We run guarding services on logistics yards, car parks and business parks, and our night rounds are short of staff. We need an outdoor security patrol robot that drives those rounds by itself and lets our control room see, hear and speak.

1. Volume: 120 a year.
2. Size: at most 1350 mm long, 900 mm wide (site gates) and 1450 mm high. Mass at most 140 kg.
3. Driving: paving and short grass, at least 1.4 m/s, slopes to 15 degrees in the wet, 100 mm ground clearance. It must turn round within a 1.5 m circle.
4. Energy: 6 hours of patrol on a charge at 1 m/s. It recharges with nobody present, within 5 hours. A charger's cable must also work.
5. Weather: IP55.
6. Sensing: an all-round view from at least 1.1 m up, live pictures on all four sides, and detection of steps and edges ahead.
7. Contact: a touch anywhere across its front or rear must stop it before the give of the touched part is used up.
8. Breakdown: a stop control within a standing person's reach. One person can push it, even with a flat battery. It can be towed with its wheels locked, at 900 N.
9. People: it carries our visitor tablet upright on the front (230 x 295 x 20 mm, 1.5 kg, 12 V, four M4 threads at 100 x 100 mm in its back). It speaks, listens, and shows signal lamps at both ends.
10. Rough handling, without damage: a 400 N foot on its front or rear edge, and a 240 N push at its highest sensor.
11. Service: one technician with hand tools reaches battery and electronics on site, with the wheels left on.

## Design

**What the rounds ask of the drive**

I work with a mass of 115 kg, or 1128 N. A 15 degree slope takes 1128 x sin 15 = 292 N. On 330 mm tyres that is 292 x 0.165 / 4 = 12 N m at each of four wheels, before rolling drag.

The slope and the 1.5 m circle settle the layout. Two driven wheels with castors put about half the weight on driven tyres. At a wet friction of 0.4 they pull 0.2 of the weight, but the slope asks 0.26, so they slip. Car steering fails on the circle: with a 500 mm wheelbase and 35 degrees of lock, the turning radius is 500 / tan 35 = 714 mm before half the width is added.

So all four wheels are driven, and the robot steers by skidding. It turns about its own middle and sweeps about 1.31 m. The wheels have no suspension. On rough ground one may lift, so I size each axle for half the weight.

**Four wheel drives**

Skidding sets the torque. With a friction of 0.8, the tyres' sideways drag on a 500 mm wheelbase and 616 mm track asks 282 x 0.8 x 250/308 x 0.165 = 30 N m per wheel. A 0.8 N m motor behind a 32:1 planetary reducer gives 0.8 x 32 x 0.94 = 24 N m continuously and 60 N m at its peak. Climbing is continuous duty, and pivoting is for short times only. At 3000 rpm the wheel turns at 94 rpm, which is 1.62 m/s.

The reducer shouldn't carry the wheel. Each axle runs in two 6205 bearings, 42 mm apart, in an aluminium housing outside the wall. With 564 N on one wheel and 451 N of side scrub at the ground, the outer bearing sees (564 x 76.5 + 451 x 165) / 42 = 2.8 kN, against a static rating of 7.8 kN. The C45 axle bends at 94 N m / 1534 mm³ = 61 MPa at its 25 mm seat, or about 150 with the collar's notch, against some 250 in fatigue.

A spring-applied 2 N m brake behind each motor holds 64 N m at the wheel. It also holds with the power off.

**One dry tub**

IP55 could be met with an open frame and many sealed boxes, but then every driver and motor needs its own case and glands. I prefer one gasketed steel tub, 450 x 940 mm, that holds motors, battery and electronics. Opposed drives reach 202 mm in from each wall, which sets its width. It is a folded 2 mm channel with welded 2.5 mm end plates. Ribs beside the reducers take the wheels' tilting moment to the floor. Two fans move air through filters under cowls that open only downward.

**Six hours in a drawer**

At 230 W, six hours take 1380 Wh. Lead-acid at half discharge and 35 Wh/kg would weigh 79 kg and break the mass limit. A 25.6 V, 60 Ah lithium iron phosphate battery holds 1536 Wh in 14 kg, and nine tenths of that last 6.0 hours.

The battery rides in a drawer on 400 mm slides behind the rear cover. Charging contacts would stand open to rain and dirt, so a coil behind the rear cover charges without contact at up to 20 A. A capped inlet takes the cable.

**Touch and stopping distance**

Each bumper spans the full width, corners included, and slides 25 mm on two 13 mm rods. The rods run in acetal bushes 82 mm long, so a push at the top or bottom edge doesn't cock the beam. The bushes swivel in the rail's slots, so a push at one end doesn't jam it. Ramps open the safety switches after 3 mm.

On level ground the 22 mm left at the front are enough from 0.25 m/s: 11 mm in an estimated 45 ms until the brakes hold, then 0.25² / (2 x 0.4 x 9.81) = 8 mm of sliding. Down the wet 15 degree slope braking falls to 9.81 x (0.4 x cos 15 - sin 15) = 1.25 m/s², and sliding alone takes 0.25² / (2 x 1.25) = 25 mm. With the torque cut, the robot also rolls free there until the brakes hold, and gains 9.81 x sin 15 x 0.045 = 0.114 m/s. From 0.07 m/s the stop then takes 6 mm in those 45 ms and 0.184² / (2 x 1.25) = 14 mm of sliding, 20 mm in all. The rear cover's foot stands only 22 mm inside its bumper's face, so an upright obstacle there leaves just 19 mm. From 1.62 m/s it takes 0.4 m on the level and 1.3 m on that slope, and no bumper fits that into 1350 mm. So twelve ultrasonic heads watch ahead, behind and beside the robot, and the control board stops it if it runs faster than 0.07 m/s within 1.5 m of an echo in its way.

**The tower and what it carries**

The lidar looks out at 1.25 m, above the head and its hood. It stands on its own 30 x 30 x 2 mm mast, and its pedestal has about 3 mm of room in the plastic head, so the frame takes a push first. 240 N at the lidar's top, 452 mm above the mast's foot, gives 108 N m / 1961 mm³ = 55 MPa.

The head holds four cameras, and a fifth in the rear bumper guides docking. Two scanners on the head's flanks look forward and 35 degrees down for edges. The tablet sits in a front that leans back 17 degrees, since people look down on it. Loudspeakers and microphones sit behind the front, and two lamps at each corner. A stop button on the back of the head alone would be out of reach from the front, so a second one stands above the tablet.

**Covers at 120 a year**

The side shells are over a metre long. Injection moulds of that size aren't reasonable for 120 of each hand, so shells, front, deck and rear cover are thermoformed from PC-ABS and trimmed. That asks for draft and generous rounds.

The head has a niche, a seat and close joints that forming can't hold. It is injection moulded in a plain two-part mould, and its side openings are cut afterwards. Bumper corners and lamp bezels are moulded too. Small covers, lugs and boxes are printed. The inner frame is welded mostly from 20 x 20 x 2 mm aluminium tube and drilled in a jig after welding. Screws clamp aluminium sleeves in wide holes, so the covers can expand.

**Cables and safety circuit**

Drive cables stay in the tub. Leads from head, front and shells end in 15 M12 and two coaxial sockets on the lid, so covers come off without opening it. Bumper leads keep slack for the stroke, and no cable crosses a turning joint.

Stop buttons and bumper switches act on a safety relay that cuts motor torque and drops the brakes. A key switch releases the brakes for pushing. With a flat battery and no charger at hand nothing would lift them, so a reserve battery of 25.6 V and 1.5 Ah feeds them through that switch. Its 38 Wh hold their 16 W for two hours.

**Assembly and service**

Nuts are pressed into the tub's parts before welding. Drives, drawer and bumpers follow, then lid, frame and electronics tray, then covers and wheels.

The drawer comes out after the rear cover's four screws and its own four. For the electronics the rear cover comes off too, because a shell's lamps are unplugged behind it, and then one shell, sideways over the tyres. The 340 x 342 mm tray then lifts through a 352 mm square hatch.

**Check against the brief**

- Volume: processes chosen for 120 a year; not costed.
- Size: met, 1204 x 794 x 1305 mm over sensor rims.
- Mass: to be weighed. I work with 115 kg, and my piece-by-piece estimate is nearer 127 kg; both are inside 140. The 80 Ah battery below brings it to 132 kg, and the other changes must fit into the 8 kg left.
- Speed: met, 1.62 m/s. Clearance: met, 120 mm. Turning: met, 1.31 m, but long spells of pivoting exceed the motors' continuous torque; a time limit must be worked out from their heating.
- Wet slope: met for torque, about 20 N m at 132 kg on grass against 24. Grip holds down to a friction of 0.27, so wet grass is to be tested.
- Six hours: on paving the sum for 115 kg gives 6.0 hours with no reserve, so 127 kg misses it. Missed on grass, where I estimate 4.5 hours. An 80 Ah battery, by its capacity about 5 kg heavier and 100 mm longer, must take its place, in a longer drawer: by estimate 7 to 8 hours on paving, to be tested, and 5 to 6 on grass. A larger one recharges too slowly; will the buyer accept less than 6 hours on grass?
- Recharge: about 54 Ah / 15 A = 3.6 hours with the computer running, or 72 / 15 = 4.8 with 80 Ah; to be tested with a charging station, which this design doesn't include. Cable: met, by the 25 A inlet.
- IP55: to be tested.
- View: met, 1.25 m and four sides. Edge detection: to be tested.
- Contact: met by calculation up to 0.07 m/s on level ground, in 4 mm, for what meets the bumpers, 124 to 226 mm up. Down the wet 15 degree slope it isn't shown at the front, where 20 of 22 mm rest on an estimated brake time, and is missed at the rear. The bumpers need a longer stroke, and the rear cover must move in. The covers above them don't feel a touch, and need sensing edges. Missed at patrol speed if the ultrasonic heads overlook something. The corners' flanks have no sideways stroke and rely on those heads alone. Safety laser scanners rated for outdoor use must back up the heads all round, on a relay with more inputs, as its six are taken; their places and power are to be worked out.
- Stop control: met, 0.97 m up on the back of the head and 0.88 m up on the front. Pushing by hand: to be tested, also with a flat battery, when the reserve battery lifts the brakes.
- Towing: each M8 eye takes 450 N against a rating of about 1.4 kN. The nose plate is to be tested.
- Tablet: met, 230 x 295 x 20 mm on four M4 screws and 12 V. Speech and lamps: met, by two loudspeakers, two microphones and eight lamps.
- Foot on the edge: met for the rods' bending by calculation. One alone sees 400 x 22.5 / 50 = 180 MPa at its 8 mm neck, against about 1100 MPa of yield in class 12.9 steel; the preload that adds to it is to be worked out. The bushes' seats in the rail, and a foot on a plastic corner, are to be tested.
- Push at the lidar: met for the mast's tube by calculation, 55 MPa against about 115 beside a weld; its welded foot, the lidar's own case, and how hard the pedestal then leans on the head, are to be tested. Missed for a steady push: with its weight midway between the axles, the robot starts to tip at 1128 x 250 / 1298 = 217 N at the lidar's top. The wheelbase must grow to 600 mm, for 261 N if the weight does lie midway, which the scales must show; the length becomes 1304 mm, the circle 1.40 m and the torque for pivoting 30 x 600 / 500 = 36 N m per wheel.
- Service: met for the battery, the tray and the drivers under it, wheels on. The electronics cost the removal of the rear cover and one shell. Side hatches between the tyres open on the power board. The safety relay, the brake chopper, the rear ultrasonic controller, and the rear motors and their drivers lie by or under the drawer, beyond the top hatch; reaching them on site is to be tested.

**Tips too soon, stops too late**

Four changes that this list asks for aren't in the model that follows, and all of them hold up its release: the 80 Ah battery in its longer drawer, the safety laser scanners and sensing edges with their relay, the bumpers' longer stroke with the rear cover moved in, and the longer wheelbase. The drawer needs the room in which cables now rise behind the tray, and the wheelbase moves tub, covers and bumpers, so both have to be laid out anew. Only the battery itself can wait until trials have begun; the longer drawer can't.

design.py (build123d, millimetres) builds the pieces and their assembly, and ends with product, the parts list, where each made piece names the folder of its shop programs. Its other words: bodies: what moves as one, the first standing still; joins: how the copies of a body hold; joints: a tree, each at 0 in the pose drawn; stops: copies that meet at the end of a range; couples: gears, screws, belts and cables; followers: pushed along until they touch; rolls: how it runs on the floor; springs: their two ends; cables: drawn only; order: each copy with the way it comes from, and how far; show: about six seconds of the product at work; along: threaded on before the wire is fixed; yearly: how many are made in a year; spec: the ratings, loads, sizes and flows of such a product; drives: what moves each axis; unit: two parts of one bought reducer or screw. Part 1 of 6:

FILE: design.py
"""Outdoor security patrol robot: four driven wheels, skid steering, a sensor tower and sprung bumpers.

x runs across, the nose points to -y, z is up; the origin lies on the floor midway between the axles.
"""
import functools
import math

from build123d import *


def sin(degrees):
    return math.sin(math.radians(degrees))


def cos(degrees):
    return math.cos(math.radians(degrees))


def tan(degrees):
    return math.tan(math.radians(degrees))


SIDES = (1, -1)
UP = (Align.CENTER, Align.CENTER, Align.MIN)
DOWN = (Align.CENTER, Align.CENTER, Align.MAX)
CLEAR = {3: 3.4, 4: 4.5, 5: 5.5, 6: 6.6, 8: 9}  # clearance holes, ISO 273
CLINCH_HOLE, CLINCH_SHANK = {4: 5.4, 5: 6.4, 6: 8.7}, 0.9
BLIND_NUT = {5: (8.7, 11.2, 8), 6: (11, 12.7, 10)}  # across, high, and the depth of its thread
FLOAT_HOLE = 8  # under an M6 with a flange or washer: 1 of float for a folded and welded mate
WASHERS = {6: (12, 6.4, 1.6), 10: (20, 10.5, 2), 14: (28, 15, 2.5)}  # outside, bore and thickness, ISO 7089
STANDOFF_HOLE, STANDOFF_H, BLIND_STANDOFF_H = 7.1, 8, 10
RIVET_NUT_HOLE, RIVET_NUT_HEAD, REDUCED_HEAD = 7, 1, (7.9, 0.6)
LIMITER_D, LIMITER_FLANGE, LIMITER_HOLE = 8, (16, 1), 10.5  # takes a cover screw's clamp off the plastic
GROMMET_HOLE, GROMMET_SLIT, ACCESS_HOLE, WASHER_ACCESS, VENT_HOLE = 25, 0.2, 12, 14, 3

# Running gear
WHEELBASE, TRACK = 500, 616
TYRE_D, TYRE_W = 330, 127
AXLE_Z = TYRE_D / 2
LUGS, LUG_H, SIDEWALL_RIB = 15, 12, (108, 112)  # lugs on each half of the tread; the rib's radii
BEAD_R, RIM_W, RIM_LIP_R, RIM_T = 76, 95, 89, 2.5  # 6 x 3.75 inch rim
WHEEL_PCD, WHEEL_SCREWS, WHEEL_PILOT = 80, 6, 50
RIM_PCD, VALVE_R, VALVE_D, VALVE_TIP = 107, 68, 7.7, 58

# Wheel drive, along its axis from the tub's outer face
DRIVE_PCD, DRIVE_PILOT, DRIVE_SQUARE = 80, 60, 76
HOUSING_D, HOUSING_L, HOUSING_SPIGOT, HOUSING_LIP_D = 64, 66, 6, 46
HOUSING_FLANGE_D, HOUSING_FLANGE_T, HOUSING_FLATS = 98, 12, 80
BEARING_BORE, BEARING_OD, BEARING_W = 25, 52, 15  # 6205-2RS
INNER_BEARING, OUTER_BEARING = -1, 41
SEAL_D, SEAL_W = 35, 7
CIRCLIP_D, CIRCLIP_SLOT = 23.9, 1.3  # DIN 471, 25 x 1.2
BORE_CLIP_D, BORE_CLIP_SLOT = 55, 2.15  # DIN 472, 52 x 2
AXLE_END, AXLE_STUB_D, AXLE_SHOULDER, AXLE_COLLAR_D, AXLE_NOSE = -40, 20, -6, 31, 140
HUB_BACK, HUB_FLANGE, HUB_FACE, HUB_FRONT = 72, 94, 106, 111
HUB_D, HUB_FLANGE_D, NUT_M, WASHER_T = 44, 98, 16, 6
INNER_SPACER, OUTER_SPACER = (31, 25.2), (BEARING_OD - 0.1, 45)  # outside and bore
TIGHT, SLIP = 0.01, 0.03  # press and slip fits, on the diameter
DRIVE_KEY = dict(at=-23, long=28, wide=6, high=6, sunk=3.5)  # DIN 6885 A
HUB_KEY = dict(at=89, long=25, wide=8, high=7, sunk=4)
REDUCER_BACK, MOTOR_BACK, MOTOR_PCD, RATIO = -88, -146, 86, 32
BRAKE_D, BRAKE_L, BRAKE_PCD, BRAKE_DISC, BRAKE_BORE = 76, 32, 66, 5.5, 10
ENCODER_PLATE_T, ENCODER_TURN, ENCODER_D, ENCODER_BORE, ENCODER_GAP = 6, 30, 20.4, 8, 0.5
READER_SCREWS = [(ENCODER_D / 2 + ENCODER_GAP + 17, s * 14) for s in SIDES]

# Tub
SHEET, THIN = 2.5, 2
TUB_W, TUB_L, TUB_LOW, TUB_TOP, TUB_FLANGE, TUB_T = 450, 940, 120, 410, 32, 2
FLOOR = TUB_LOW + TUB_T
RIB_Y, RIB_H, RIB_KNEE_X, RIB_TOP = WHEELBASE / 2 + 44, 28, 120, 236
GASKET_T, GASKET_SET, STOP_RING = 3, 2, (12, 6.4)  # closed-cell foam, squeezed by a third down to its stop rings
LID_LOW = TUB_TOP + GASKET_SET
LID_TOP = LID_LOW + SHEET
LID_SCREW_IN = 19
FOOT_Y = (-430, -12, 400)
FRAME_BOLTS = [(s * (TUB_W / 2 - LID_SCREW_IN), y) for y in FOOT_Y for s in SIDES]
LID_SIDE_SCREWS = [(s * (TUB_W / 2 - LID_SCREW_IN), y) for y in (-275, -155, 115, 260) for s in SIDES]
LID_END_X = 60
LID_END_SCREWS = [(s * LID_END_X, e * (TUB_L / 2 - LID_SCREW_IN)) for e in SIDES for s in SIDES]
SOCKET_PITCH, SOCKET_THREAD, SOCKET_FLANGE, SOCKET_TAIL, PLUG_THREAD, PLUG_REACH, PLUG_L = 28, 16, (20, 4), 15, 12, 8.5, 55  # M12 connectors, IEC 61076-2-101
LID_SOCKETS = {  # one for each lead of head and fascia, and one for each shell, which a hand reaches from the tail
    **{name: (SOCKET_PITCH * (k - (len(row) - 1) / 2), y) for y, row in (
        (22, ("right scanner", "right camera", "front camera", "rear camera", "lidar", "left camera", "left scanner")),
        (50, ("tablet", "stop button", "key", "tablet supply", "microphones"))) for k, name in enumerate(row)},
    "front stop button": (14, 78), "left lamps": (165, 365), "right lamps": (-165, 365)}
SMA_THREAD, SMA_PITCH, SMA_HOLE, SMA_LONG, SMA_TAIL, SMA_REACH, SMA_PLUG_L = 6.35, 0.706, 6.5, 11.4, 16, 4, 24  # 50 ohm SMA connectors, IEC 61169-15, 1/4-36 UNS
AERIAL_SOCKETS = [(s * (LID_SOCKETS["microphones"][0] + SOCKET_PITCH), LID_SOCKETS["microphones"][1]) for s in SIDES]  # Wi-Fi and 4G, at the ends of the second row
LID_GROMMET, LID_WAYS = (140, 200), [(0, 4, 8), (0, -6, 4)]  # the rectifier's two cables: each one's place in the grommet, and its diameter
END_WAYS = [(7 * cos(turn), 7 * sin(turn), d) for turn, d in ((68, 3), (23, 3), (-23, 3), (-68, 4))]  # one side's three ultrasonic heads, and its switch
NOSE_FAN_Z, TAIL_FAN, DRAIN_Y, DRAIN_HOLE = 345, (-180, 330), 455, 4
BEARER_X, BEARER_TOP, TRAY_BEARER_TOP = 135, 235, 270  # a rivet nut stands so far from each bearer's middle
BEARER_Y, TRAY_BEARER_Y = (100, 400), (-384, -90)
BATTERY, BATTERY_PAD = (195, 295, 150), 3
BATTERY_Y, BATTERY_SCREW_Y, BATTERY_SCREW_Z = 260, 110, 62
DRAWER_Z, DRAWER_FRONT, DRAWER_H, DRAWER_SLOT = 239, 65, 75, 11
DRAWER_W = BATTERY[0] + 2 * (BATTERY_PAD + THIN)
SLIDE_H, SLIDE_L, SLIDE_DEEP, SLIDE_T, RUNNER_H, SLIDE_Z = 45, 400, 12.7, 1.2, 29.8, 264  # the usual 45 mm ball-bearing slide
TRACK_HOLES, RUNNER_HOLES = (37, 197, 357), (35, 200, 365)  # from the end at which it opens
SLIDE_MIDDLE, SLIDE_BRACKET_L, SLIDE_BRACKET_FOOT = sum(BEARER_Y) / 2, 350, 147
SLIDE_END = SLIDE_MIDDLE + TRACK_HOLES[1]
HATCHES = {  # opening, cover, the cover's thickness, and screws
    "drawer": ((232, 158), (272, 172), 5, [(s * 126, e * 65) for s in SIDES for e in SIDES]),
    "side": ((118, 156), (164, 170), 4, [(s * 71, e * 65) for s in SIDES for e in SIDES]),  # between the tyres, over the fuses
    "top": ((352, 352), (392, 392), 4, [*[(x, e * 186) for x in (-186, -62, 62, 186) for e in SIDES], (-186, 0), (186, 0)]),  # in the lid; tray and front drives pass it
}
HATCH_Z, SIDE_HATCH_Z, TOP_HATCH_Y = 315, 245, -222
HANDLE_PITCH, HANDLE_D, HANDLE_H = 120, 10, 40
BREAKER, BREAKER_AT, BREAKER_SCREW_DZ, BREAKER_HOLE, BREAKER_REACH, BREAKER_GASKET = (40, 64, 46), (172, 346), 26, 18, 96, (1.25, 1)
INLET_AT, INLET_D, INLET_TUBE, INLET_REACH = (172, 280), 24, (50, 46), 82  # for a charger's cable; a tube brings it out to the rear cover
TOW_EYES = [(s * 180, 300) for s in SIDES]  # behind the fascia's chin; a strap reaches them between its feet
FAN, FAN_T, FAN_PITCH, FAN_BORE = 80, 25, 71.5, 76
FAN_SCREWS = [(s * FAN_PITCH / 2, e * FAN_PITCH / 2) for s in SIDES for e in SIDES]
LINER_Z, LINER_HALF, LINER_SLOPE, LINER_LOW = 348, 378, 50, 250
LINER_SCREW_Y, LINER_SCREW_Z = (-340, -170, 0, 170, 340), 375
BLOCK_X, BLOCK_Y, PEG_SLOT = 340, (-320, 0, 320), (15, 9)  # the middle block is screwed, between the tyres; the outer two stand on pegs

# Tower: the front leans back, the sides lean in
WALL = 3
SEAM_Y, SEAM_Z, SEAM_HALF = -411, 901, 150
FRONT_LEAN, SIDE_LEAN, BACK_LEAN = 17, 10, 18
GAP, GLUE = 1.5, 0.1  # between neighbouring covers, and under what is bonded
ROOT_R, SHUT_OFF = WALL / 2, 4  # in mouldings: the inside corners, and the lean of faces where the mould's halves shut on each other


def front_y(z):
    return SEAM_Y + (z - SEAM_Z) * tan(FRONT_LEAN)


def side_x(z):
    return SEAM_HALF + (SEAM_Z - z) * tan(SIDE_LEAN)


FRONT = Plane((0, SEAM_Y, SEAM_Z), x_dir=(1, 0, 0), z_dir=(0, -cos(FRONT_LEAN), sin(FRONT_LEAN)))

# Fascia and screen, down the front from the seam
FASCIA_DEPTH, FASCIA_L, KNEE_Z, KNEE_R = 97, 668, 395, 50
CHIN = Plane((0, front_y(KNEE_Z), KNEE_Z), x_dir=(1, 0, 0), z_dir=(0, -cos(FRONT_LEAN), -sin(FRONT_LEAN)))
NOTCH = [(-224, -690), (-202, -604, 10), (202, -604, 10), (224, -690)]
GRILLE_X, GRILLE_V, GRILLE_PITCH, GRILLE_HOLE, GRILLE_ROWS = 100, -55, 6, 3, (11, 14, 15, 16, 15, 14, 11)
MIC_X, MIC_V, MIC_D, FRONT_STOP_V = 110, -22, 5, -27
PANEL_TOP, PANEL_LOW, PANEL_TOP_HALF, PANEL_LOW_HALF, PANEL_R, PANEL_T = -55, -491, 130, 206, 42, 8
BAR_V = (-94, -449)
PANEL_SCREWS = [(s * x, v) for x, v in zip((98, 161), BAR_V) for s in SIDES]
FASCIA_SCREWS = [(s * x, v) for x, v in zip((50, 138), BAR_V) for s in SIDES]
PANEL_SINK_D, PANEL_SINK, PANEL_POCKET_D, PANEL_POCKET = 18, 5, 19, 4.5
SCREEN, SCREEN_V = (214, 279), -310
TABLET_RIM, TABLET_REBATE, TABLET_HUMP, TABLET_BACK, VESA = 8, 4, (200, 240), 26, 100
STRAP_SCREWS = [(s * 132, SCREEN_V + e * 45) for s in SIDES for e in SIDES]
FASCIA_WINDOW, FASCIA_BAY = (244, 309), (294, 144)
APRON_HALF, APRON_LOW, APRON_KNEE, APRON_TOP = 252, 240, 270, 289  # set back between the fascia's feet
APRON_SCREWS = [(x, 281) for x in (-150, 0, 150)]

# Head
HEAD_TOP, HEAD_LOW, HEAD_BACK_Y = 1150, 830, -100
BACK = Plane((0, HEAD_BACK_Y, HEAD_TOP), x_dir=(-1, 0, 0), z_dir=(0, cos(BACK_LEAN), sin(BACK_LEAN)))
NICHE_HALF, NICHE_TIP, NICHE_FLOOR, NICHE_H, BROW_TOP = 70, 14, 11, 212, 1155
BROW_HALF, BROW_R, NICHE_WINDOW, NICHE_WINDOW_V = 74, 6, (90, 152), 122
NICHE = Plane((0, -300, 935), x_dir=(1, 0, 0), z_dir=(0, -cos(NICHE_TIP), -sin(NICHE_TIP)))
CAMERA_V, BEZEL, BEZEL_H, CAMERA_HOLE = 173, (98, 62), 18, 18.4
CAMERA_PLATE_SCREWS, FLANGED_INSERT_D = [(s * 58, 203) for s in SIDES], 4.5
SIDE_CAMERA, POD, POD_D, POD_H, POD_LOOK, POD_PCD, SCANNER_D = (-228, 1092), (-236, 998), 104, 24, 35, 88, 72
CAMERA_SINK, CUP_HOLE, POD_BLEND = 11, 47, 5
REAR_CAMERA_V, AERIAL_V, STOP_BUTTON_V, BRAKE_KEY_U, STOP_BUTTON_HOLE = -60, -120, -185, 62, 22.5
RELIEF, RELIEF_DEEP = [(-50, -8, 4), (-6, -98, 8), (24, -102, 20), (50, -56, 4), (0, 0)], 1.5  # under each pod, for its scanner's beam
LIDAR_D, LIDAR_H, LIDAR_TIP, LIDAR_PCD = 100, 100, 8, 44
LIDAR = Plane((0, -297, 1199), x_dir=(1, 0, 0), z_dir=(0, -sin(LIDAR_TIP), cos(LIDAR_TIP)))
PEDESTAL_D, PEDESTAL_CONE, PEDESTAL_NECK_D, PEDESTAL_L, PEDESTAL_BORE, PEDESTAL_TOP = 118, 32, 90, 54, 76, 8
PEDESTAL_SCREW_Z, PEDESTAL_SCREW_TURNS, PEDESTAL_SCREW_SEAT = -17, (45, 135), 47  # two screws from behind, above the cap
PEDESTAL_CABLE_D, PEDESTAL_GAP, PEDESTAL_SEAL_T, PEDESTAL_SEAL_SET = 24, 3, 5, 3.5
PEDESTAL_SHOULDER = PEDESTAL_SEAL_SET - PEDESTAL_CONE - PEDESTAL_GAP
SEAT, SEAT_TAPER = LIDAR.offset(-PEDESTAL_CONE - PEDESTAL_GAP), 10
HEAD_TIP, DRAFT = 16, 1  # the head's mould opens along a line that tips forward, between the niche's back and the head's
HEAD_DRAW = Plane((0, LIDAR.origin.Y, HEAD_TOP), x_dir=(1, 0, 0), z_dir=(0, -sin(HEAD_TIP), cos(HEAD_TIP)))
CAP_BACK, CAP_HALF, CAP_H, CAP_SCREW_Y = -122, 63, 32, (-205, -145)
CAP_HOLLOW_Y = -223  # a full wall stands between the cap's hollow and the pedestal's seat
HEAD_LUG_Y = (-245, -58)

# Side shell: its outline seen from the side, at SHELL_REF from the middle, and its section
SHELL_REF, SHELL_DRAFT, SHELL_SET_BACK, SHELL_EDGE_R, SHELL_LOW = 250, 3, 76, 7, 247
SHELL_NOSE_Z, SHELL_CHIN, SHELL_TOP_FALL, DECK_FALL, TAIL_LEAN = 296, 16, 3, 17, 7
SHELL_PEAK, SHELL_STEP, SHELL_TAIL_Y = (44, 858), (74, 772), 488
SHELL_TAIL_Z = SHELL_STEP[1] - (SHELL_TAIL_Y - SHELL_STEP[0]) * tan(DECK_FALL)
SHELL_HALF, SHELL_WIDEST_Z, SHELL_TUCK, SHELL_FACET, SHOULDER_Z, VALLEY = 374, 368, 21, 15, 575, (252, 626)
ARCH = [(-440, SHELL_LOW - 8), (-350, 337), (378, 337), (451, SHELL_LOW - 8)]
ARCH_TRIM_SHOWS, ARCH_TRIM_LAP = (14, 5), 10  # below the arch's slopes and its top, which the tyres pass; and behind the shell
SHELL_TRIM, SHELL_TRIM_MIRRORED = (Plane((s * (SEAM_HALF + GAP), 0, SEAM_Z), x_dir=(0, s, 0), z_dir=(s * cos(SIDE_LEAN), 0, sin(SIDE_LEAN))) for s in SIDES)
CHEEK_Y, CHEEK_FLANGE = (-20, 110), 14
BRACKET_Y, BRACKET_L, BRACKET_REACH, BRACKET_LEG, BRACKET_T, BRACKET_SCREW = -150, 140, 78, 42, 3, (62, 52)
SPLITTER, SPLITTER_AT, SPLITTER_PITCH = (100, 26, 18), (200, 480), 18  # gathers a shell's four lamp leads into one

# Lamp cluster, from the shell's inner edge
LAMP_Z, LAMP_WINDOW = 487, [(0, 118), (95, 57, 28), (95, -89, 28), (0, -118)]
LAMPS, LAMP_D, LAMP_L, LAMP_SUNK = [(51, 35), (51, -52)], 62, 30, 14
BEZEL_FLANGE, BEZEL_FLOOR = -WALL - 0.15, -LAMP_SUNK - THIN
NECK_ROOT_R = 1  # under the edge of the shell's window, which leaves no room for more
CUP_R, CUP_L, CUP_TAPER, CUP_WALL = LAMP_D / 2 + ROOT_R, LAMP_L + 15, 1, 2.5  # the bezel's cup round each lamp
LAMP_SCREWS = [(16, 66), (80, -9), (17, -94)]

# Deck and tail
DECK = Plane((0, SHELL_STEP[0], SHELL_STEP[1] - 2), x_dir=(1, 0, 0), z_dir=(0, sin(DECK_FALL), cos(DECK_FALL)))
DECK_FRONT, DECK_BACK, DECK_LIP, DECK_WALL, DECK_SPOT_D = -92, 447, 8, 3.2, 18
PAD, PAD_V, PAD_H, STEP_HALF, STEP_V, STEP_H = (278, 268), 98, 10, 156, -72, 32
TAIL = Plane((0, 577, 245), x_dir=(-1, 0, 0), z_dir=(0, cos(TAIL_LEAN), sin(TAIL_LEAN)))
TAIL_LOW, TAIL_KNEE, TAIL_TOP, TAIL_BREAK, TAIL_DEPTH = -7, 332, 391, 22, 62
COVER_SCREW_X, DECK_BAR_V, TAIL_BAR_V = 158, (80, 380), (236, 302)
KEY_AT, WELL_AT = ((-x, (z - TAIL.origin.Z) / cos(TAIL_LEAN)) for x, z in (BREAKER_AT, INLET_AT))
KEY_HOLE, WELL_HOLE = 22, 50  # for the breaker's key, and for fingers round the inlet's cap
COIL_V, COIL_D, COIL_T, COIL_SOCKET = 112, 180, 18, (0, -60)

# Frame of 20 x 20 x 2 tube
TUBE, TUBE_WALL, FRAME_X = 20, 2, 110
FOOT_L, COVER_BAR_L, FASCIA_BAR_L = 444, 336, (250, 356)
BASE_RAIL, TOP_RAIL, TOP_RAIL_LOW, REAR_POST_Y = (-42, 532), (-404, -20), 826, -30
POST_SHOE = (-514, FOOT_Y[0] + TUBE / 2)  # under each front post; no tube crosses the hatch between it and the base rail
BASE_RAIL_TOP = LID_TOP + 2 * TUBE
MAST, MAST_Y, MAST_PLATE_D, MAST_PLATE_T, MAST_CABLE, MAST_CABLE_D = 30, -275, 96, 6, (0, 14), 20
SPIGOT_D, SPIGOT_BORE, SPIGOT_H = PEDESTAL_BORE - 0.2, 56, 44  # on the mast plate, inside the pedestal
COVER_SEAT, FASCIA_SEAT = WALL, PANEL_T + WALL  # from a cover's outside to the tube that it lies on

# Electronics tray, inside the sealed tub
TRAY, TRAY_Y, TRAY_FLANGE = (340, 342), TOP_HATCH_Y, 20
TRAY_TOP = TRAY_BEARER_TOP + RIVET_NUT_HEAD + SHEET
TRAY_SCREWS, SLIDE_BRACKET_SCREWS = ([(s * BEARER_X, y) for y in ys for s in SIDES] for ys in (TRAY_BEARER_Y, BEARER_Y))

# Bumper, as it stands at the nose
LENGTH, WIDTH = 1200, 790
BUMPER_Z, BUMPER_H, BUMPER_FLAT, BUMPER_SWEEP, BUMPER_R, BEAM_HALF = 175, 102, 262, 35, 30, 322
BEAM_PLATE_T, BEAM_EDGE_R, BUMPER_TRAVEL = 4, 3, 25  # pushed home, the corners stand 8 before the tyres
CORNER_BACK, SONAR_X, CORNER_SONAR_X, SIDE_SONAR_Y, SONAR_HOLE, PLUG_HOLE = -448, 142, 360, -470, 22, 30
CORNER_LIP, BEAM_END_X, CORNER_GAP = 18, 346, 2  # the seam runs in from the face, out along it, and then aft
BEAM_BACK, BEAM_WING_X = -TUB_L / 2 - BUMPER_TRAVEL - 2, TUB_W / 2 + 5  # the plates' wings pass beside the tub
BEAM_END_FRONT, BEAM_END_NOTCH = -520, (62, 40)
CORNER_BOSS_D, CORNER_BOSS_Y, CORNER_BOSS_Z = 11, (-494, -463), 33
RAIL_W, RAIL_H, RAIL_WALL, RAIL_HALF = 40, 60, 3, 270
RAIL_Y = -TUB_L / 2 - RAIL_W / 2
RAIL_SCREWS = [(s * 205, BUMPER_Z + e * 18) for s in SIDES for e in SIDES]

# The beam's guides, springs and switches
GUIDE_X, GUIDE_D, GUIDE_L, GUIDE_BORE, GUIDE_SLOT = 245, 13, 110, 13.25, (24.4, 22)
BUSH_D, BUSH_FLANGE_D, BUSH_FLANGE_T = GUIDE_SLOT[1] - 0.1, 30, 4
ROD_SEAT = GUIDE_L - WASHERS[14][2]  # from the tub's end to the rod's shoulder
BUSH_NOSE, BUSH_TAIL = ROD_SEAT - BUMPER_TRAVEL - RAIL_W, RAIL_W - 0.5  # from the rail's front
POST, POST_BACK = (30, 16), -TUB_L / 2 - ROD_SEAT - WASHERS[10][2]
SPRING_OD, SPRING_WIRE, SPRING_COILS, SPRING_FREE, SPRING_FITTED = 28, 2.2, 8, 80, ROD_SEAT + WASHERS[10][2] - RAIL_W - BUSH_FLANGE_T  # 25 N each, 66 pushed home
SWITCH, SWITCH_X, SWITCH_SCREWS = (30, 46, 16), 195, [(s * 10, 0) for s in SIDES]
PLUNGER_D, PLUNGER_TRAVEL, ROLLER_D, ROLLER_DROP = 10, 5, 12, 37  # its contacts open at 1.8, and are forced open at 3.1
STRIKER, STRIKER_TOE, RAMP, STRIKER_SLOT = (40, 22, 8), 2, 30, 11  # its width, its flat and its height
STRIKER_SCREWS = [(s * 12, -STRIKER[1] / 2) for s in SIDES]
ROLLER_Y, ROLLER_Z = RAIL_Y - RAIL_W / 2 - RIVET_NUT_HEAD - SWITCH[2] / 2, BUMPER_Z - ROLLER_DROP
STRIKER_TOP = BUMPER_Z - BUMPER_H / 2 + BEAM_PLATE_T + STRIKER[2]
STRIKER_Y = ROLLER_Y - ROLLER_D / 2 / sin(RAMP) - (STRIKER_TOP - ROLLER_Z) / tan(RAMP)  # the ramp's upper edge
BEAM_WINDOW, BEAM_WINDOW_X = (120, 60), 100
DOCK_LOOP = (90, 28, 36)  # in the docking camera's lead: across, toward the rail, and down

# Electrical units: the case's length, width and height, its sockets, and where each stands (x, y, turn)
EAR, EAR_T, SOCKET_H = 7, 3, 6
UNITS = {
    "Motor driver": ((100, 70, 32), 6, [(112, -140, 0), (-112, -140, 0), (125, 158, 180), (-125, 158, 180)]),
    "Contactor": ((50, 46, 58), 4, [(0, -140, 0)]),
    "Reserve battery": ((80, 46, 72), 2, [(-130, -335, 0)]),
    "Safety relay": ((100, 46, 45), 10, [(-60, 63, 0)]),
    "Brake chopper": ((120, 46, 50), 2, [(100, 63, 0)]),
    "Sonar controller": ((90, 50, 18), 8, [(0, -345, 0), (0, 345, 180)]),
    "Charge rectifier": ((120, 80, 40), 4, [(0, 300, 0)]),
    "Computer": ((170, 130, 60), 6, [(0, -323, 0)]),
    "Network switch": ((104, 70, 30), 12, [(-88, -211, 0)]),
    "Converter": ((104, 70, 36), 2, [(88, -211, 0)]),
    "Fuse box": ((50, 46, 40), 6, [(138, -136, 90)]),
    "Router": ((96, 58, 28), 4, [(-132, -313, 90)]),
    "Amplifier": ((96, 58, 32), 6, [(132, -313, 90)]),
    "Inertial unit": ((36, 36, 20), 2, [(0, -211, 90)]),
}
TUB_UNITS, LID_UNITS = ("Motor driver", "Contactor", "Reserve battery", "Safety relay", "Brake chopper", "Sonar controller"), ("Charge rectifier",)
TRAY_UNITS = ("Computer", "Network switch", "Converter", "Fuse box", "Router", "Amplifier", "Inertial unit")
VOLTS = 25.6
BOARD_T, BOARD_MARGIN, BOARD_HOLE, BOARD_CORNER = 1.6, 6, 4.3, 3
POWER_BOARD, POWER_BOARD_AT = (300, 110), (0, -20)
CONTROL_BOARD, CONTROL_BOARD_AT = (220, 110), (0, -115)
POWER_TERMINALS = {"battery plus": (14, 12), "battery minus": (-33, 40), "to contactor": (-14, 12), "from contactor": (14, -12), "precharge": (-118, 0),
                   "converter": (-100, 45), "brakes": (-66, 45), "control": (24, 45), "rectifier": (66, 45), "charge": (97, 45), "inlet": (128, 45), "pilot": (138, -24),
                   "front left": (24, -45), "front right": (-24, -45), "rear left": (60, -45), "rear right": (-60, -45), "chopper": (96, -45)}
CONTROL_TERMINALS = {"drivers": (-86, 47), "safety relay": (-57, 47), "coil": (-32, 47), "precharge": (-16, 47), "supply": (14, 47), "brake feed": (25, 47), "key": (40, 47),
                     "brake loop": (56, 47), "rear bumper": (71, 47), "charge control": (86, 47), "battery": (-101, 30), "inlet": (102, 24), "reserve battery": (-102, -26),
                     "tail fan": (-20, -47), "nose fan": (-34, -47), "front bumper": (-53, -47), "USB": (20, -45), "left lamps": (80, -47), "right lamps": (-80, -47),
                     **{f"{row} {hand} brake": (s * 102, y) for row, y in (("front", -8), ("rear", 8)) for hand, s in (("left", 1), ("right", -1))}}
SPEAKER_Z, SPEAKER_BOX, SPEAKER_PITCH, SPEAKER_SCREW_DZ, SPEAKER_GROMMET = 345, (88, 88, 50), 63, 30, 16
FILTER, FILTER_T, COWL_BACK, COWL_DEEP, COWL_LIP, GUARD_SLOTS, GUARD_PITCH = (80, 86), 8, 10, 50, 2, 8, 9


# Shapes that many pieces start from


def outline(*corners):
    """A flat polygon; a corner (x, y, r) is rounded."""
    with BuildSketch() as sketch:
        Polygon(*[corner[:2] for corner in corners], align=None)
        for x, y, r in (corner for corner in corners if len(corner) == 3):
            fillet(sketch.vertices().sort_by_distance((x, y, 0))[0], r)
    face = sketch.face()
    return Sketch([face if face.normal_at().Z > 0 else -face])


def inset_by(sketch, amount):
    return offset(sketch, -amount, kind=Kind.INTERSECTION, mode=Mode.PRIVATE) if amount else sketch


def bent(t, *points, r=None):
    """The section of a sheet t thick whose middle runs through the points, bent at the inside radius r (t if not given)."""
    points, r = [Vector(p) for p in points], r or t
    ways = [(b - a).normalized() for a, b in zip(points, points[1:])]
    left, right = [], []
    for p, before, after in zip(points, [ways[0], *ways], [*ways, ways[-1]]):
        middle = (before + after).normalized()
        step = Vector(-middle.Y, middle.X) * (t / 2 / middle.dot(after))
        turn = before.cross(after).Z
        radii = ((), ()) if abs(turn) < 1e-9 else ((r,), (r + t,)) if turn > 0 else ((r + t,), (r,))
        left.append(((p + step).X, (p + step).Y, *radii[0]))
        right.append(((p - step).X, (p - step).Y, *radii[1]))
    return outline(*right, *reversed(left))


def turned(*corners):
    """A solid of revolution about z, from the corners (radius, z) of its section."""
    with BuildPart() as solid:
        with BuildSketch(Plane.XZ):
            add(outline(*corners))
        revolve(axis=Axis.Z)
    return solid.part


def sleeve(d, bore, low, high):
    return turned((bore / 2, low), (d / 2, low), (d / 2, high), (bore / 2, high))


def facing(at, way):
    """The place at a point whose z looks the given way."""
    return Plane(at, z_dir=way).location


def on(plane, u, v, w=0, turn=0):
    return plane.location * Location((u, v, w), (0, 0, turn))


def ring(pcd, count, start=0):
    return [(pcd / 2 * cos(start + 360 * k / count), pcd / 2 * sin(start + 360 * k / count)) for k in range(count)]


def corners_of(size, margin, at=(0, 0)):
    return [(at[0] + s * (size[0] / 2 - margin), at[1] + e * (size[1] / 2 - margin)) for s in SIDES for e in SIDES]


FLIP = Location((0, 0, 0), (180, 0, 0))


# Covers


def tower_section(inset):
    """The tower's sloping sides, seen from the front."""
    right = [(side_x(z) - inset / cos(SIDE_LEAN), z) for z in (50, 1250)]
    return outline(*right, *[(-x, z) for x, z in reversed(right)])


def flank_edges(part):
    """The edges round the tower's two sides."""
    return [e for f in part.faces().filter_by(GeomType.PLANE) if abs(f.normal_at().X) > 0.9 for e in f.edges()]


def flank(side, y, z):
    """The plane of the tower's side at (y, z)."""
    return Plane((side * side_x(z), y, z), x_dir=(0, side, 0), z_dir=(side * cos(SIDE_LEAN), 0, sin(SIDE_LEAN)))


def shell_top_z(x, y):
    return SHELL_PEAK[1] + (SHELL_PEAK[0] - y) * tan(SHELL_TOP_FALL) + (SHELL_REF - x) * tan(SHELL_DRAFT) / cos(SHELL_TOP_FALL)


def shell_outer_x(z):
    return SHELL_HALF - abs(z - SHELL_WIDEST_Z) * tan(SIDE_LEAN if z > SHELL_WIDEST_Z else SHELL_TUCK)


@functools.cache
def shell_body(inset):
    """The side shell as a full body, before it is trimmed."""
    nose_y, brow_z, start, low = front_y(SHELL_NOSE_Z) + SHELL_SET_BACK, 878, 100, 80
    side_view = outline(
        (nose_y, SHELL_NOSE_Z, 16), (nose_y + (SHELL_NOSE_Z - low) * tan(SHELL_CHIN), low),
        (SHELL_TAIL_Y + (SHELL_TAIL_Z - low) * tan(TAIL_LEAN), low), (SHELL_TAIL_Y, SHELL_TAIL_Z, 20), (*SHELL_STEP, 14), (*SHELL_PEAK, 18),
        (front_y(brow_z) + SHELL_SET_BACK, shell_top_z(SHELL_REF, front_y(brow_z) + SHELL_SET_BACK), 50))
    section = outline(
        (start - 10, 120), (shell_outer_x(200), 200, 12), (SHELL_HALF, SHELL_WIDEST_Z, 12), (shell_outer_x(SHOULDER_Z), SHOULDER_Z, 50), (*VALLEY, 40),
        (VALLEY[0] - (920 - VALLEY[1]) * tan(SIDE_LEAN), 920), (start - 10, 920))
    with BuildPart() as body:
        with BuildSketch(Plane.YZ.offset(start)):
            add(inset_by(side_view, inset / cos(SHELL_DRAFT) - (SHELL_REF - start) * tan(SHELL_DRAFT)))
        extrude(amount=SHELL_HALF - start + 10, taper=SHELL_DRAFT)
        with BuildSketch(Plane.XZ):
            add(inset_by(section, inset))
        extrude(amount=LENGTH / 2, both=True, mode=Mode.INTERSECT)
        rims = {e for f in body.faces() if abs(f.normal_at().X - sin(SHELL_DRAFT)) < 0.005 for e in f.edges()}
        fillet([e for f in body.faces() if f.normal_at().X > 0.2 for e in f.edges() if e in rims], SHELL_EDGE_R - inset)
        tail = lamp_plane(1)  # the facet on the lower rear corner
        corner, way = tail.intersect(Axis((SHELL_HALF, 0, SHELL_WIDEST_Z), (0, 1, 0))), tail.z_dir + Vector(cos(SHELL_TUCK), 0, -sin(SHELL_TUCK))
        split(bisect_by=Plane(corner, z_dir=way).offset(-SHELL_FACET - inset), keep=Keep.BOTTOM)
    return body.part


def lamp_plane(end, side=1):
    """The shell's front (end -1) or rear (end 1) face: the origin on its inner edge, y up that edge."""
    lean = FRONT_LEAN if end < 0 else TAIL_LEAN
    y = front_y(LAMP_Z) + SHELL_SET_BACK if end < 0 else SHELL_TAIL_Y + (SHELL_TAIL_Z - LAMP_Z) * tan(TAIL_LEAN)
    x = side_x(LAMP_Z) + GAP
    normal = Vector(side * sin(SHELL_DRAFT), end * cos(SHELL_DRAFT) * cos(lean), cos(SHELL_DRAFT) * sin(lean))
    edge = normal.cross(Vector(side * cos(SIDE_LEAN), 0, sin(SIDE_LEAN))).normalized()
    edge *= math.copysign(1, edge.Z)
    return Plane((side * x, y + end * (SHELL_REF - x) * tan(SHELL_DRAFT) / cos(lean), LAMP_Z), x_dir=edge.cross(normal), z_dir=normal)


def lamp_window(hand, grow, past=0):
    """The lamp cluster's outline, larger by grow, and carried past the shell's inner edge."""
    (_, top), upper, lower, (_, low) = LAMP_WINDOW
    reach = 30
    with BuildSketch() as window:
        add(inset_by(outline((-reach * hand, top + reach * (top - upper[1]) / upper[0]), (hand * upper[0], *upper[1:]), (hand * lower[0], *lower[1:]),
                             (-reach * hand, low + reach * (low - lower[1]) / lower[0])), -grow))
        with Locations((hand * (100 - past), 0)):
            Rectangle(200, 400, mode=Mode.INTERSECT)
    return window.sketch


def on_trim(y, z):
    """A point of the shell's outer face, seen square to the trim plane."""
    return tuple(SHELL_TRIM.to_local_coords(Vector(shell_outer_x(z), y, z)))[:2]


def arch_outline():
    front_foot, front_top, rear_top, rear_foot = (on_trim(*corner) for corner in ARCH)
    return outline((front_foot[0], front_foot[1] - 40), (rear_foot[0], rear_foot[1] - 40), rear_foot, (*rear_top, 12), (*front_top, 12), front_foot)


def bracket_place(side):
    x = FRAME_X + TUBE / 2
    under = shell_top_z(x, BRACKET_Y) - WALL / cos(SHELL_DRAFT) / cos(SHELL_TOP_FALL)
    return Location((side * x, BRACKET_Y, under), (-SHELL_TOP_FALL, 0, 90 - 90 * side))


def bracket_holes(w=0):
    """On the bracket's flange, whose upper face lies under the shell's top rim."""
    return [Location((0, e * BRACKET_SCREW[1], 0), (0, SHELL_DRAFT, 0)) * Location((BRACKET_SCREW[0], 0, w)) for e in SIDES]


@functools.cache
def make_side_shell():
    """Its rim lies on z = 0, and x runs aft."""
    local = SHELL_TRIM.location.inverse()
    with BuildPart() as shell:
        add(local * shell_body(0))
        add(local * shell_body(WALL), mode=Mode.SUBTRACT)
        split(bisect_by=Plane.XY)
        split(bisect_by=Plane((0, on_trim(0, SHELL_LOW)[1], 0), z_dir=(0, 1, 0)))
        extrude(arch_outline(), 200, mode=Mode.SUBTRACT)
        for end in SIDES:
            with BuildSketch(Plane(local * lamp_plane(end).location)):
                add(lamp_window(-end, 0, past=10))
            extrude(amount=2 * WALL, both=True, mode=Mode.SUBTRACT)
        with Locations(*[local * bracket_place(1) * hole for hole in bracket_holes()]):
            Cylinder(LIMITER_HOLE / 2, 4 * WALL, mode=Mode.SUBTRACT)
    return shell.part


def make_side_shell_mirrored():
    with BuildPart() as shell:
        add(mirror(make_side_shell(), Plane.YZ, mode=Mode.PRIVATE))
    return shell.part


def make_shell_cheek():
    """Closes the shell's inner side where it stands above the deck; bonded in by its flange."""
    middle, long = sum(CHEEK_Y) / 2, CHEEK_Y[1] - CHEEK_Y[0]
    with BuildPart() as room:
        add(shell_body(2 * WALL))
        split(bisect_by=SHELL_TRIM.offset(WALL))
    with BuildPart() as relief:  # the formed wall is least exact in the hollow of its step, so the cheek stands back there
        with Locations((0, *SHELL_STEP)):
            Cylinder(14, WIDTH, rotation=(0, 90, 0))
        add(shell_body(WALL + 0.7), mode=Mode.SUBTRACT)
    with BuildPart() as cheek:
        add(shell_body(WALL + 2 * GLUE))
        with Locations(on(SHELL_TRIM, middle, 0)):
            Box(long, 400, CHEEK_FLANGE, align=UP, mode=Mode.INTERSECT)
        split(bisect_by=DECK.offset(-20))
        add([room.part, relief.part], mode=Mode.SUBTRACT)
    return cheek.part


def make_shell_cheek_mirrored():
    with BuildPart() as cheek:
        add(mirror(make_shell_cheek(), Plane.YZ, mode=Mode.PRIVATE))
    return cheek.part


TUCK = Plane((SHELL_HALF, 0, SHELL_WIDEST_Z), x_dir=(0, 1, 0), z_dir=(cos(SHELL_TUCK), 0, -sin(SHELL_TUCK)))  # the left shell's lower wall


def make_arch_trim():
    """The black band under a wheel arch's edge, bonded behind the shell's lower wall; turned over, it serves the other side."""
    def arch(slopes, top):
        down = lambda z: (z - SHELL_WIDEST_Z) / cos(SHELL_TUCK)
        (front, low), (front_top, high), (rear_top, _), (rear, _) = ((y, down(z)) for y, z in ARCH)
        ahead, behind = (math.degrees(math.atan2(high - low, run)) for run in (front_top - front, rear - rear_top))
        side = lambda foot, lean, way, v: (foot + way * ((v - low) / tan(lean) + slopes / sin(lean)), v)
        return outline(side(front, ahead, 1, low), side(rear, behind, -1, low), (*side(rear, behind, -1, high - top), 12), (*side(front, ahead, 1, high - top), 12))

    with BuildPart() as trim:
        with BuildSketch():
            add(arch(-ARCH_TRIM_LAP, -ARCH_TRIM_LAP))
            add(arch(*ARCH_TRIM_SHOWS), mode=Mode.SUBTRACT)
            with Locations((0, (SHELL_LOW - SHELL_WIDEST_Z) / cos(SHELL_TUCK))):
                Rectangle(LENGTH, 100, align=(Align.CENTER, Align.MAX), mode=Mode.SUBTRACT)
        extrude(amount=THIN)
    return trim.part


def make_limiter(grip):
    """Stands on a rivet nut's head, in a cover's wide hole. It takes the screw's clamp; its flange, on z = 0, only lies snug on the plastic, which can expand under it."""
    return turned(*limiter_section(grip), (CLEAR[5] / 2, limiter_section(grip)[-1][1]), (CLEAR[5] / 2, LIMITER_FLANGE[1]))


def limiter_section(grip):
    """Its outside, from the flange's top down."""
    (across, thick), end = LIMITER_FLANGE, REDUCED_HEAD[1] - grip
    return [(across / 2, thick), (across / 2, 0), (LIMITER_D / 2, 0), (LIMITER_D / 2, end + 0.3), (LIMITER_D / 2 - 0.3, end)]


def make_shell_block():
    """Bonded inside the shell's wall, just above its widest line."""
    inner = [(shell_outer_x(z) - (WALL + GLUE) / cos(SIDE_LEAN) - BLOCK_X, z - LINER_Z) for z in (376, 420)]
    with BuildPart() as block:
        with BuildSketch(Plane.XZ):
            add(outline((-10, 0), (14, 0), *inner, (inner[1][0] - 4, inner[1][1]), (8, 30), (-10, 16)))
        extrude(amount=20, both=True)
        Cylinder(3, 12, align=UP, mode=Mode.SUBTRACT)  # M5 insert
    return block.part


def lamp_axis(hand):
    """The lamps look level out of the leaning front, and their bezel's mould opens the same way."""
    plane = lamp_plane(-1, hand)
    return plane.to_local_coords(plane.origin + Vector(0, -1, 0))


def lamp_place(hand, u, v):
    """A lamp's face, in its bezel."""
    return facing((hand * u, v, 4 - LAMP_SUNK), lamp_axis(hand))


def bezel_section(hand, w, inset, past=10):
    """The bezel's outline at the height w, carried along the lamps' axis from the middle of the shell's wall, and on past its open side."""
    shift = lamp_axis(hand) * ((w + WALL / 2) / lamp_axis(hand).Z) - Vector(0, 0, WALL / 2)
    return Pos(shift) * lamp_window(hand, -inset, past)


def bezel_side(hand):
    """All that lies within the bezel's open side, which leans away above and below the flange; the mould's halves shut along it."""
    edge = lambda w: (lamp_axis(hand).X * (w + WALL / 2) / lamp_axis(hand).Z + hand * abs(w - BEZEL_FLANGE) * tan(SHUT_OFF), w)
    with BuildPart() as side:
        with BuildSketch(Plane.XZ):
            add(outline(edge(-60), edge(BEZEL_FLANGE), edge(20), (hand * 150, 20), (hand * 150, -60)))
        extrude(amount=200, both=True)
    return side.part


def level_face(part, w):
    return part.faces().filter_by(lambda f: abs(f.center().Z - w) < 0.001 and f.bounding_box().size.Z < 0.001).sort_by(SortBy.AREA)[-1]


@functools.cache
def bezel_recess(hand):
    """What the mould's core sinks into the bezel."""
    with BuildPart() as recess:
        loft([bezel_section(hand, w, 4 - w * tan(2 * DRAFT)) for w in (BEZEL_FLOOR, 10)])
        fillet(level_face(recess.part, BEZEL_FLOOR).edges().filter_by(lambda e: hand * e.center().X > 0), ROOT_R)
        with Locations(*[lamp_place(hand, u, v) * Location((0, 0, -LAMP_L)) for u, v in LAMPS]):
            add(turned((0, 0), (CUP_R, 0, ROOT_R), (CUP_R + CUP_TAPER, CUP_L), (0, CUP_L)))
        add(bezel_side(hand), mode=Mode.INTERSECT)
    return recess.part


@functools.cache
def bezel_moulding(hand):
    lamps = [lamp_place(hand, u, v) * Location((0, 0, -LAMP_L - WALL)) for u, v in LAMPS]
    drafted = lambda w, inset, past: bezel_section(hand, w, inset + abs(w - BEZEL_FLANGE) * tan(2 * DRAFT), past)
    flange_back, tray_back = BEZEL_FLANGE - WALL, BEZEL_FLOOR - WALL
    with BuildPart() as cups:
        with Locations(*lamps):
            add(turned((0, 0), (CUP_R + CUP_WALL, 0, ROOT_R + CUP_WALL), (CUP_R + CUP_WALL + CUP_TAPER, CUP_L), (0, CUP_L)))
        split(bisect_by=Plane.XY.offset(BEZEL_FLOOR), keep=Keep.BOTTOM)
    with BuildPart() as bezel:
        for w, inset, past in ((0.5, 1, 10), (flange_back, -9, 20), (tray_back, 1, 10)):  # neck, bonding flange and tray
            loft([drafted(BEZEL_FLANGE, inset, past), drafted(w, inset, past)])
        fillet(level_face(bezel.part, tray_back).edges().filter_by(lambda e: hand * e.center().X > 0), ROOT_R + WALL)
        add(cups.part)
        for w, r in ((tray_back, ROOT_R), (flange_back, ROOT_R), (BEZEL_FLANGE, NECK_ROOT_R)):
            fillet([e for wire in level_face(bezel.part, w).inner_wires() for e in wire.edges() if hand * e.center().X > 0], r)
        add(bezel_side(hand), mode=Mode.INTERSECT)
        add(bezel_recess(hand), mode=Mode.SUBTRACT)
        with Locations(*lamps):
            Cylinder(6.25, 3 * WALL, mode=Mode.SUBTRACT)
    return bezel.part


def make_lamp_bezel(hand=1):
    with BuildPart() as bezel:
        add(bezel_moulding(hand))
        with Locations(*[(hand * u, v, BEZEL_FLOOR) for u, v in LAMP_SCREWS]):
            Hole(CLEAR[3] / 2, 2 * WALL)
    return bezel.part


def make_lamp_bezel_mirrored():
    return make_lamp_bezel(-1)


def make_lamp_plate():
    shift = lamp_axis(1) * ((WALL / 2 - LAMP_SUNK - THIN / 2) / lamp_axis(1).Z)
    with BuildPart() as plate:
        with BuildSketch():
            with Locations((shift.X, shift.Y)):
                add(lamp_window(1, -5 - ROOT_R, past=-1))  # clear of the round at the bezel's floor
            with Locations(*LAMPS):
                Circle(LAMP_D / 2 + 3.5, mode=Mode.SUBTRACT)
            with Locations(*LAMP_SCREWS):
                Circle(CLEAR[3] / 2, mode=Mode.SUBTRACT)
        extrude(amount=THIN)
    return plate.part


def panel_outline(grow):
    return inset_by(outline((-PANEL_LOW_HALF, PANEL_LOW, PANEL_R), (PANEL_LOW_HALF, PANEL_LOW, PANEL_R), (PANEL_TOP_HALF, PANEL_TOP, PANEL_R),
                            (-PANEL_TOP_HALF, PANEL_TOP, PANEL_R)), -grow)


@functools.cache
def fascia_body(inset):
    """The fascia as a full body, before it is trimmed."""
    top, low = 1000, 120
    chin_y = front_y(KNEE_Z) + (KNEE_Z - low) * tan(FRONT_LEAN)
    with BuildPart() as body:
        with BuildSketch(Plane.YZ):
            add(inset_by(outline((front_y(top), top), (front_y(KNEE_Z), KNEE_Z, KNEE_R), (chin_y, low), (-200, low), (-200, top)), inset))
        extrude(amount=WIDTH / 2, both=True)
        with BuildSketch(Plane.XZ):
            add(tower_section(inset))
        extrude(amount=LENGTH, both=True, mode=Mode.INTERSECT)
        fillet([e for e in flank_edges(body.part) if e.center().Y < -400], 7 - inset)
        with BuildSketch(FRONT.offset(-PANEL_T - inset)):  # recess for the screen panel
            add(panel_outline(1.2 + 1.05 * inset))
        extrude(amount=PANEL_T + 1, taper=-4, mode=Mode.SUBTRACT)
        ledge = body.faces().filter_by(lambda f: abs(FRONT.to_local_coords(f.center()).Z + PANEL_T + inset) < 0.01 and f.area > 1e5)[0]
        fillet(ledge.edges(), 1 + inset)
    return body.part


def grille_holes():
    rows = [(k - (len(GRILLE_ROWS) - 1) / 2, count) for k, count in enumerate(GRILLE_ROWS)]
    return [(s * GRILLE_X + (i - (n - 1) / 2) * GRILLE_PITCH, GRILLE_V + k * GRILLE_PITCH) for s in SIDES for k, n in rows for i in range(n)]


def fascia_opening():
    with BuildSketch() as opening:
        with Locations((0, SCREEN_V)):
            RectangleRounded(*FASCIA_WINDOW, 8)
            RectangleRounded(*FASCIA_BAY, 8)
    return opening.sketch

def make_fascia():
    """Its front lies on z = 0, the seam on y = 0."""
    local = FRONT.location.inverse()
    with BuildPart() as fascia:
        add(local * fascia_body(0))
        add(local * fascia_body(WALL), mode=Mode.SUBTRACT)
        with Locations((0, -FASCIA_L / 2, -FASCIA_DEPTH)):
            Box(WIDTH, FASCIA_L, 2 * FASCIA_DEPTH, align=UP, mode=Mode.INTERSECT)
        with BuildSketch():
            add(fascia_opening())
            add(outline(*NOTCH))  # between the feet
        extrude(amount=-FASCIA_DEPTH, mode=Mode.SUBTRACT)
        with Locations(*PANEL_SCREWS, *FASCIA_SCREWS):
            Hole(LIMITER_HOLE / 2, FASCIA_SEAT + 1)
        with Locations(*[(s * MIC_X, MIC_V) for s in SIDES]):
            Hole(MIC_D / 2, 2 * WALL)
        with Locations((0, FRONT_STOP_V)):
            Hole(STOP_BUTTON_HOLE / 2, 2 * WALL)
        with BuildSketch(Plane(local * CHIN.location)):
            with Locations(*grille_holes()):
                Circle(GRILLE_HOLE / 2)
        extrude(amount=2 * WALL, both=True, mode=Mode.SUBTRACT)
    return fascia.part


def make_apron():
    """Screwed to the nose plate; it leans like the front, and ends above the bumper."""
    y = -TUB_L / 2 - THIN / 2
    with BuildPart() as apron:
        with BuildSketch(Plane.YZ):
            add(bent(THIN, (y, APRON_TOP), (y, APRON_KNEE), (y - (APRON_KNEE - APRON_LOW) * tan(FRONT_LEAN), APRON_LOW)))
        extrude(amount=APRON_HALF, both=True)
        with Locations(*[facing((x, y, z), (0, 1, 0)) for x, z in APRON_SCREWS]):
            Cylinder(CLEAR[5] / 2, 2 * THIN, mode=Mode.SUBTRACT)
    return apron.part


def make_screen_panel():
    """Its face lies on z = 0."""
    with BuildPart() as panel:
        with BuildSketch():
            add(panel_outline(0))
            with Locations((0, SCREEN_V)):
                RectangleRounded(SCREEN[0] + 1, SCREEN[1] + 1, 3, mode=Mode.SUBTRACT)
        extrude(amount=-PANEL_T)
        with Locations(*PANEL_SCREWS):
            CounterBoreHole(LIMITER_HOLE / 2, PANEL_SINK_D / 2, PANEL_SINK)
        back = Plane.XY.offset(-PANEL_T)
        with BuildSketch(back):  # rebate for the tablet's rim
            with Locations((0, SCREEN_V)):
                RectangleRounded(SCREEN[0] + 2 * TABLET_RIM + 2, SCREEN[1] + 2 * TABLET_RIM + 2, 6)
        extrude(amount=TABLET_REBATE, mode=Mode.SUBTRACT)
        with Locations(*[on(back, *at) for at in FASCIA_SCREWS]):  # room for the fascia's screw heads
            Cylinder(PANEL_POCKET_D / 2, PANEL_POCKET, align=UP, mode=Mode.SUBTRACT)
        with Locations(*[on(back, *at) for at in STRAP_SCREWS]):  # M4 inserts
            Cylinder(2.5, 6.5, align=UP, mode=Mode.SUBTRACT)
    return panel.part


@functools.cache
def deck_body(inset):
    """The deck cover as a full body, in the deck's own plane."""
    half = lambda v: side_x(DECK.from_local_coords((0, v, 0)).Z) - 0.5
    front, low, draft = DECK_FRONT - 80, 30, 8
    sides, roofs = 0.9 * inset, 0.82 * inset  # the sheet is drawn thinner there
    shrink = sides / cos(draft) - inset * tan(draft)
    with BuildPart() as body:
        for depth in (low, inset):
            grow = depth * tan(draft) - sides / cos(draft)
            back = DECK_BACK + grow
            with BuildSketch(Plane.XY.offset(-depth)):
                add(outline((-half(front) - grow, front), (half(front) + grow, front), (half(back) + grow, back, 25 + grow), (-half(back) - grow, back, 25 + grow)))
        loft(ruled=True)
        fillet(body.edges().group_by(Axis.Z)[-1].filter_by(lambda e: e.center().Y > front + 10), 6 - inset)
        for size, v, high, r in ((PAD, PAD_V, PAD_H, 14), ((2 * STEP_HALF, 70), STEP_V - 35, STEP_H, 25)):  # mast pad, and the step under the head
            with BuildSketch(Plane.XY.offset(-inset)):
                with Locations((0, v)):
                    RectangleRounded(size[0] - 2 * shrink, size[1] - 2 * shrink, r - shrink)
            roof = high - roofs
            extrude(amount=roof + inset, taper=draft)
            fillet(body.edges().filter_by_position(Axis.Z, roof - 0.01, roof + 0.01).filter_by(lambda e: e.bounding_box().size.Z < 0.01), 5 - inset / 2)
        top = body.faces().filter_by(Plane.XY).filter_by_position(Axis.Z, -inset - 0.01, -inset + 0.01).sort_by(SortBy.AREA)[-1]
        fillet([e for wire in top.inner_wires() for e in wire.edges()], 2 + inset)
    return body.part


def make_deck_cover():
    with BuildPart() as cover:
        add(deck_body(0))
        add(deck_body(DECK_WALL), mode=Mode.SUBTRACT)
        split(bisect_by=Plane.XY.offset(-DECK_LIP))
        split(bisect_by=Plane((0, DECK_FRONT, 0), z_dir=(0, 1, 0)))
        with Locations(*[(s * COVER_SCREW_X, v) for s in SIDES for v in DECK_BAR_V]):  # spot-faced to the limiters' length
            CounterBoreHole(LIMITER_HOLE / 2, DECK_SPOT_D / 2, DECK_WALL - WALL, 2 * WALL)
    return cover.part


@functools.cache
def tail_body(inset):
    """The rear cover as a full body, before it is trimmed."""
    point = lambda v, w: tuple(TAIL.from_local_coords((0, v, w)))[1:]
    low, top, deep = TAIL_LOW - 60, TAIL_TOP + 60, -TAIL_DEPTH - 60
    with BuildPart() as body:
        with BuildSketch(Plane.YZ):
            add(inset_by(outline(point(low, deep), point(low, 0), (*point(TAIL_KNEE, 0), 40), point(top, (TAIL_KNEE - top) * tan(TAIL_BREAK)), point(top, deep)), inset))
        extrude(amount=WIDTH / 2, both=True)
        with BuildSketch(Plane.XZ):
            add(tower_section(inset))
        extrude(amount=LENGTH, both=True, mode=Mode.INTERSECT)
        local = lambda e: TAIL.to_local_coords(e.center())
        fillet([e for e in flank_edges(body.part) if local(e).Z > -40 and low + 10 < local(e).Y < top - 10], 25 - inset)
    return body.part


def make_rear_cover():
    """Its back lies on z = 0."""
    local = TAIL.location.inverse()
    with BuildPart() as cover:
        add(local * tail_body(0))
        add(local * tail_body(WALL), mode=Mode.SUBTRACT)
        with Locations((0, (TAIL_LOW + TAIL_TOP) / 2, -TAIL_DEPTH)):
            Box(WIDTH, TAIL_TOP - TAIL_LOW, 2 * TAIL_DEPTH, align=UP, mode=Mode.INTERSECT)
        with Locations(*[(s * COVER_SCREW_X, v) for s in SIDES for v in TAIL_BAR_V]):
            Hole(LIMITER_HOLE / 2, 2 * WALL)
        for at, d in ((KEY_AT, KEY_HOLE), (WELL_AT, WELL_HOLE)):
            with Locations(at):
                Hole(d / 2, 2 * WALL)
    return cover.part


def niche_section(inset):
    """The niche seen from the side: a floor that drains forward, and a back that tips forward."""
    foot = Vector(NICHE.origin.Y + WALL / cos(NICHE_TIP), NICHE.origin.Z)
    ahead, above = foot + Vector(-cos(NICHE_FLOOR), -sin(NICHE_FLOOR)) * 200, foot + Vector(-sin(NICHE_TIP), cos(NICHE_TIP)) * 300
    return inset_by(outline(*[(p.X, p.Y) for p in (ahead, foot, above, Vector(ahead.X, above.Y))]), -inset)
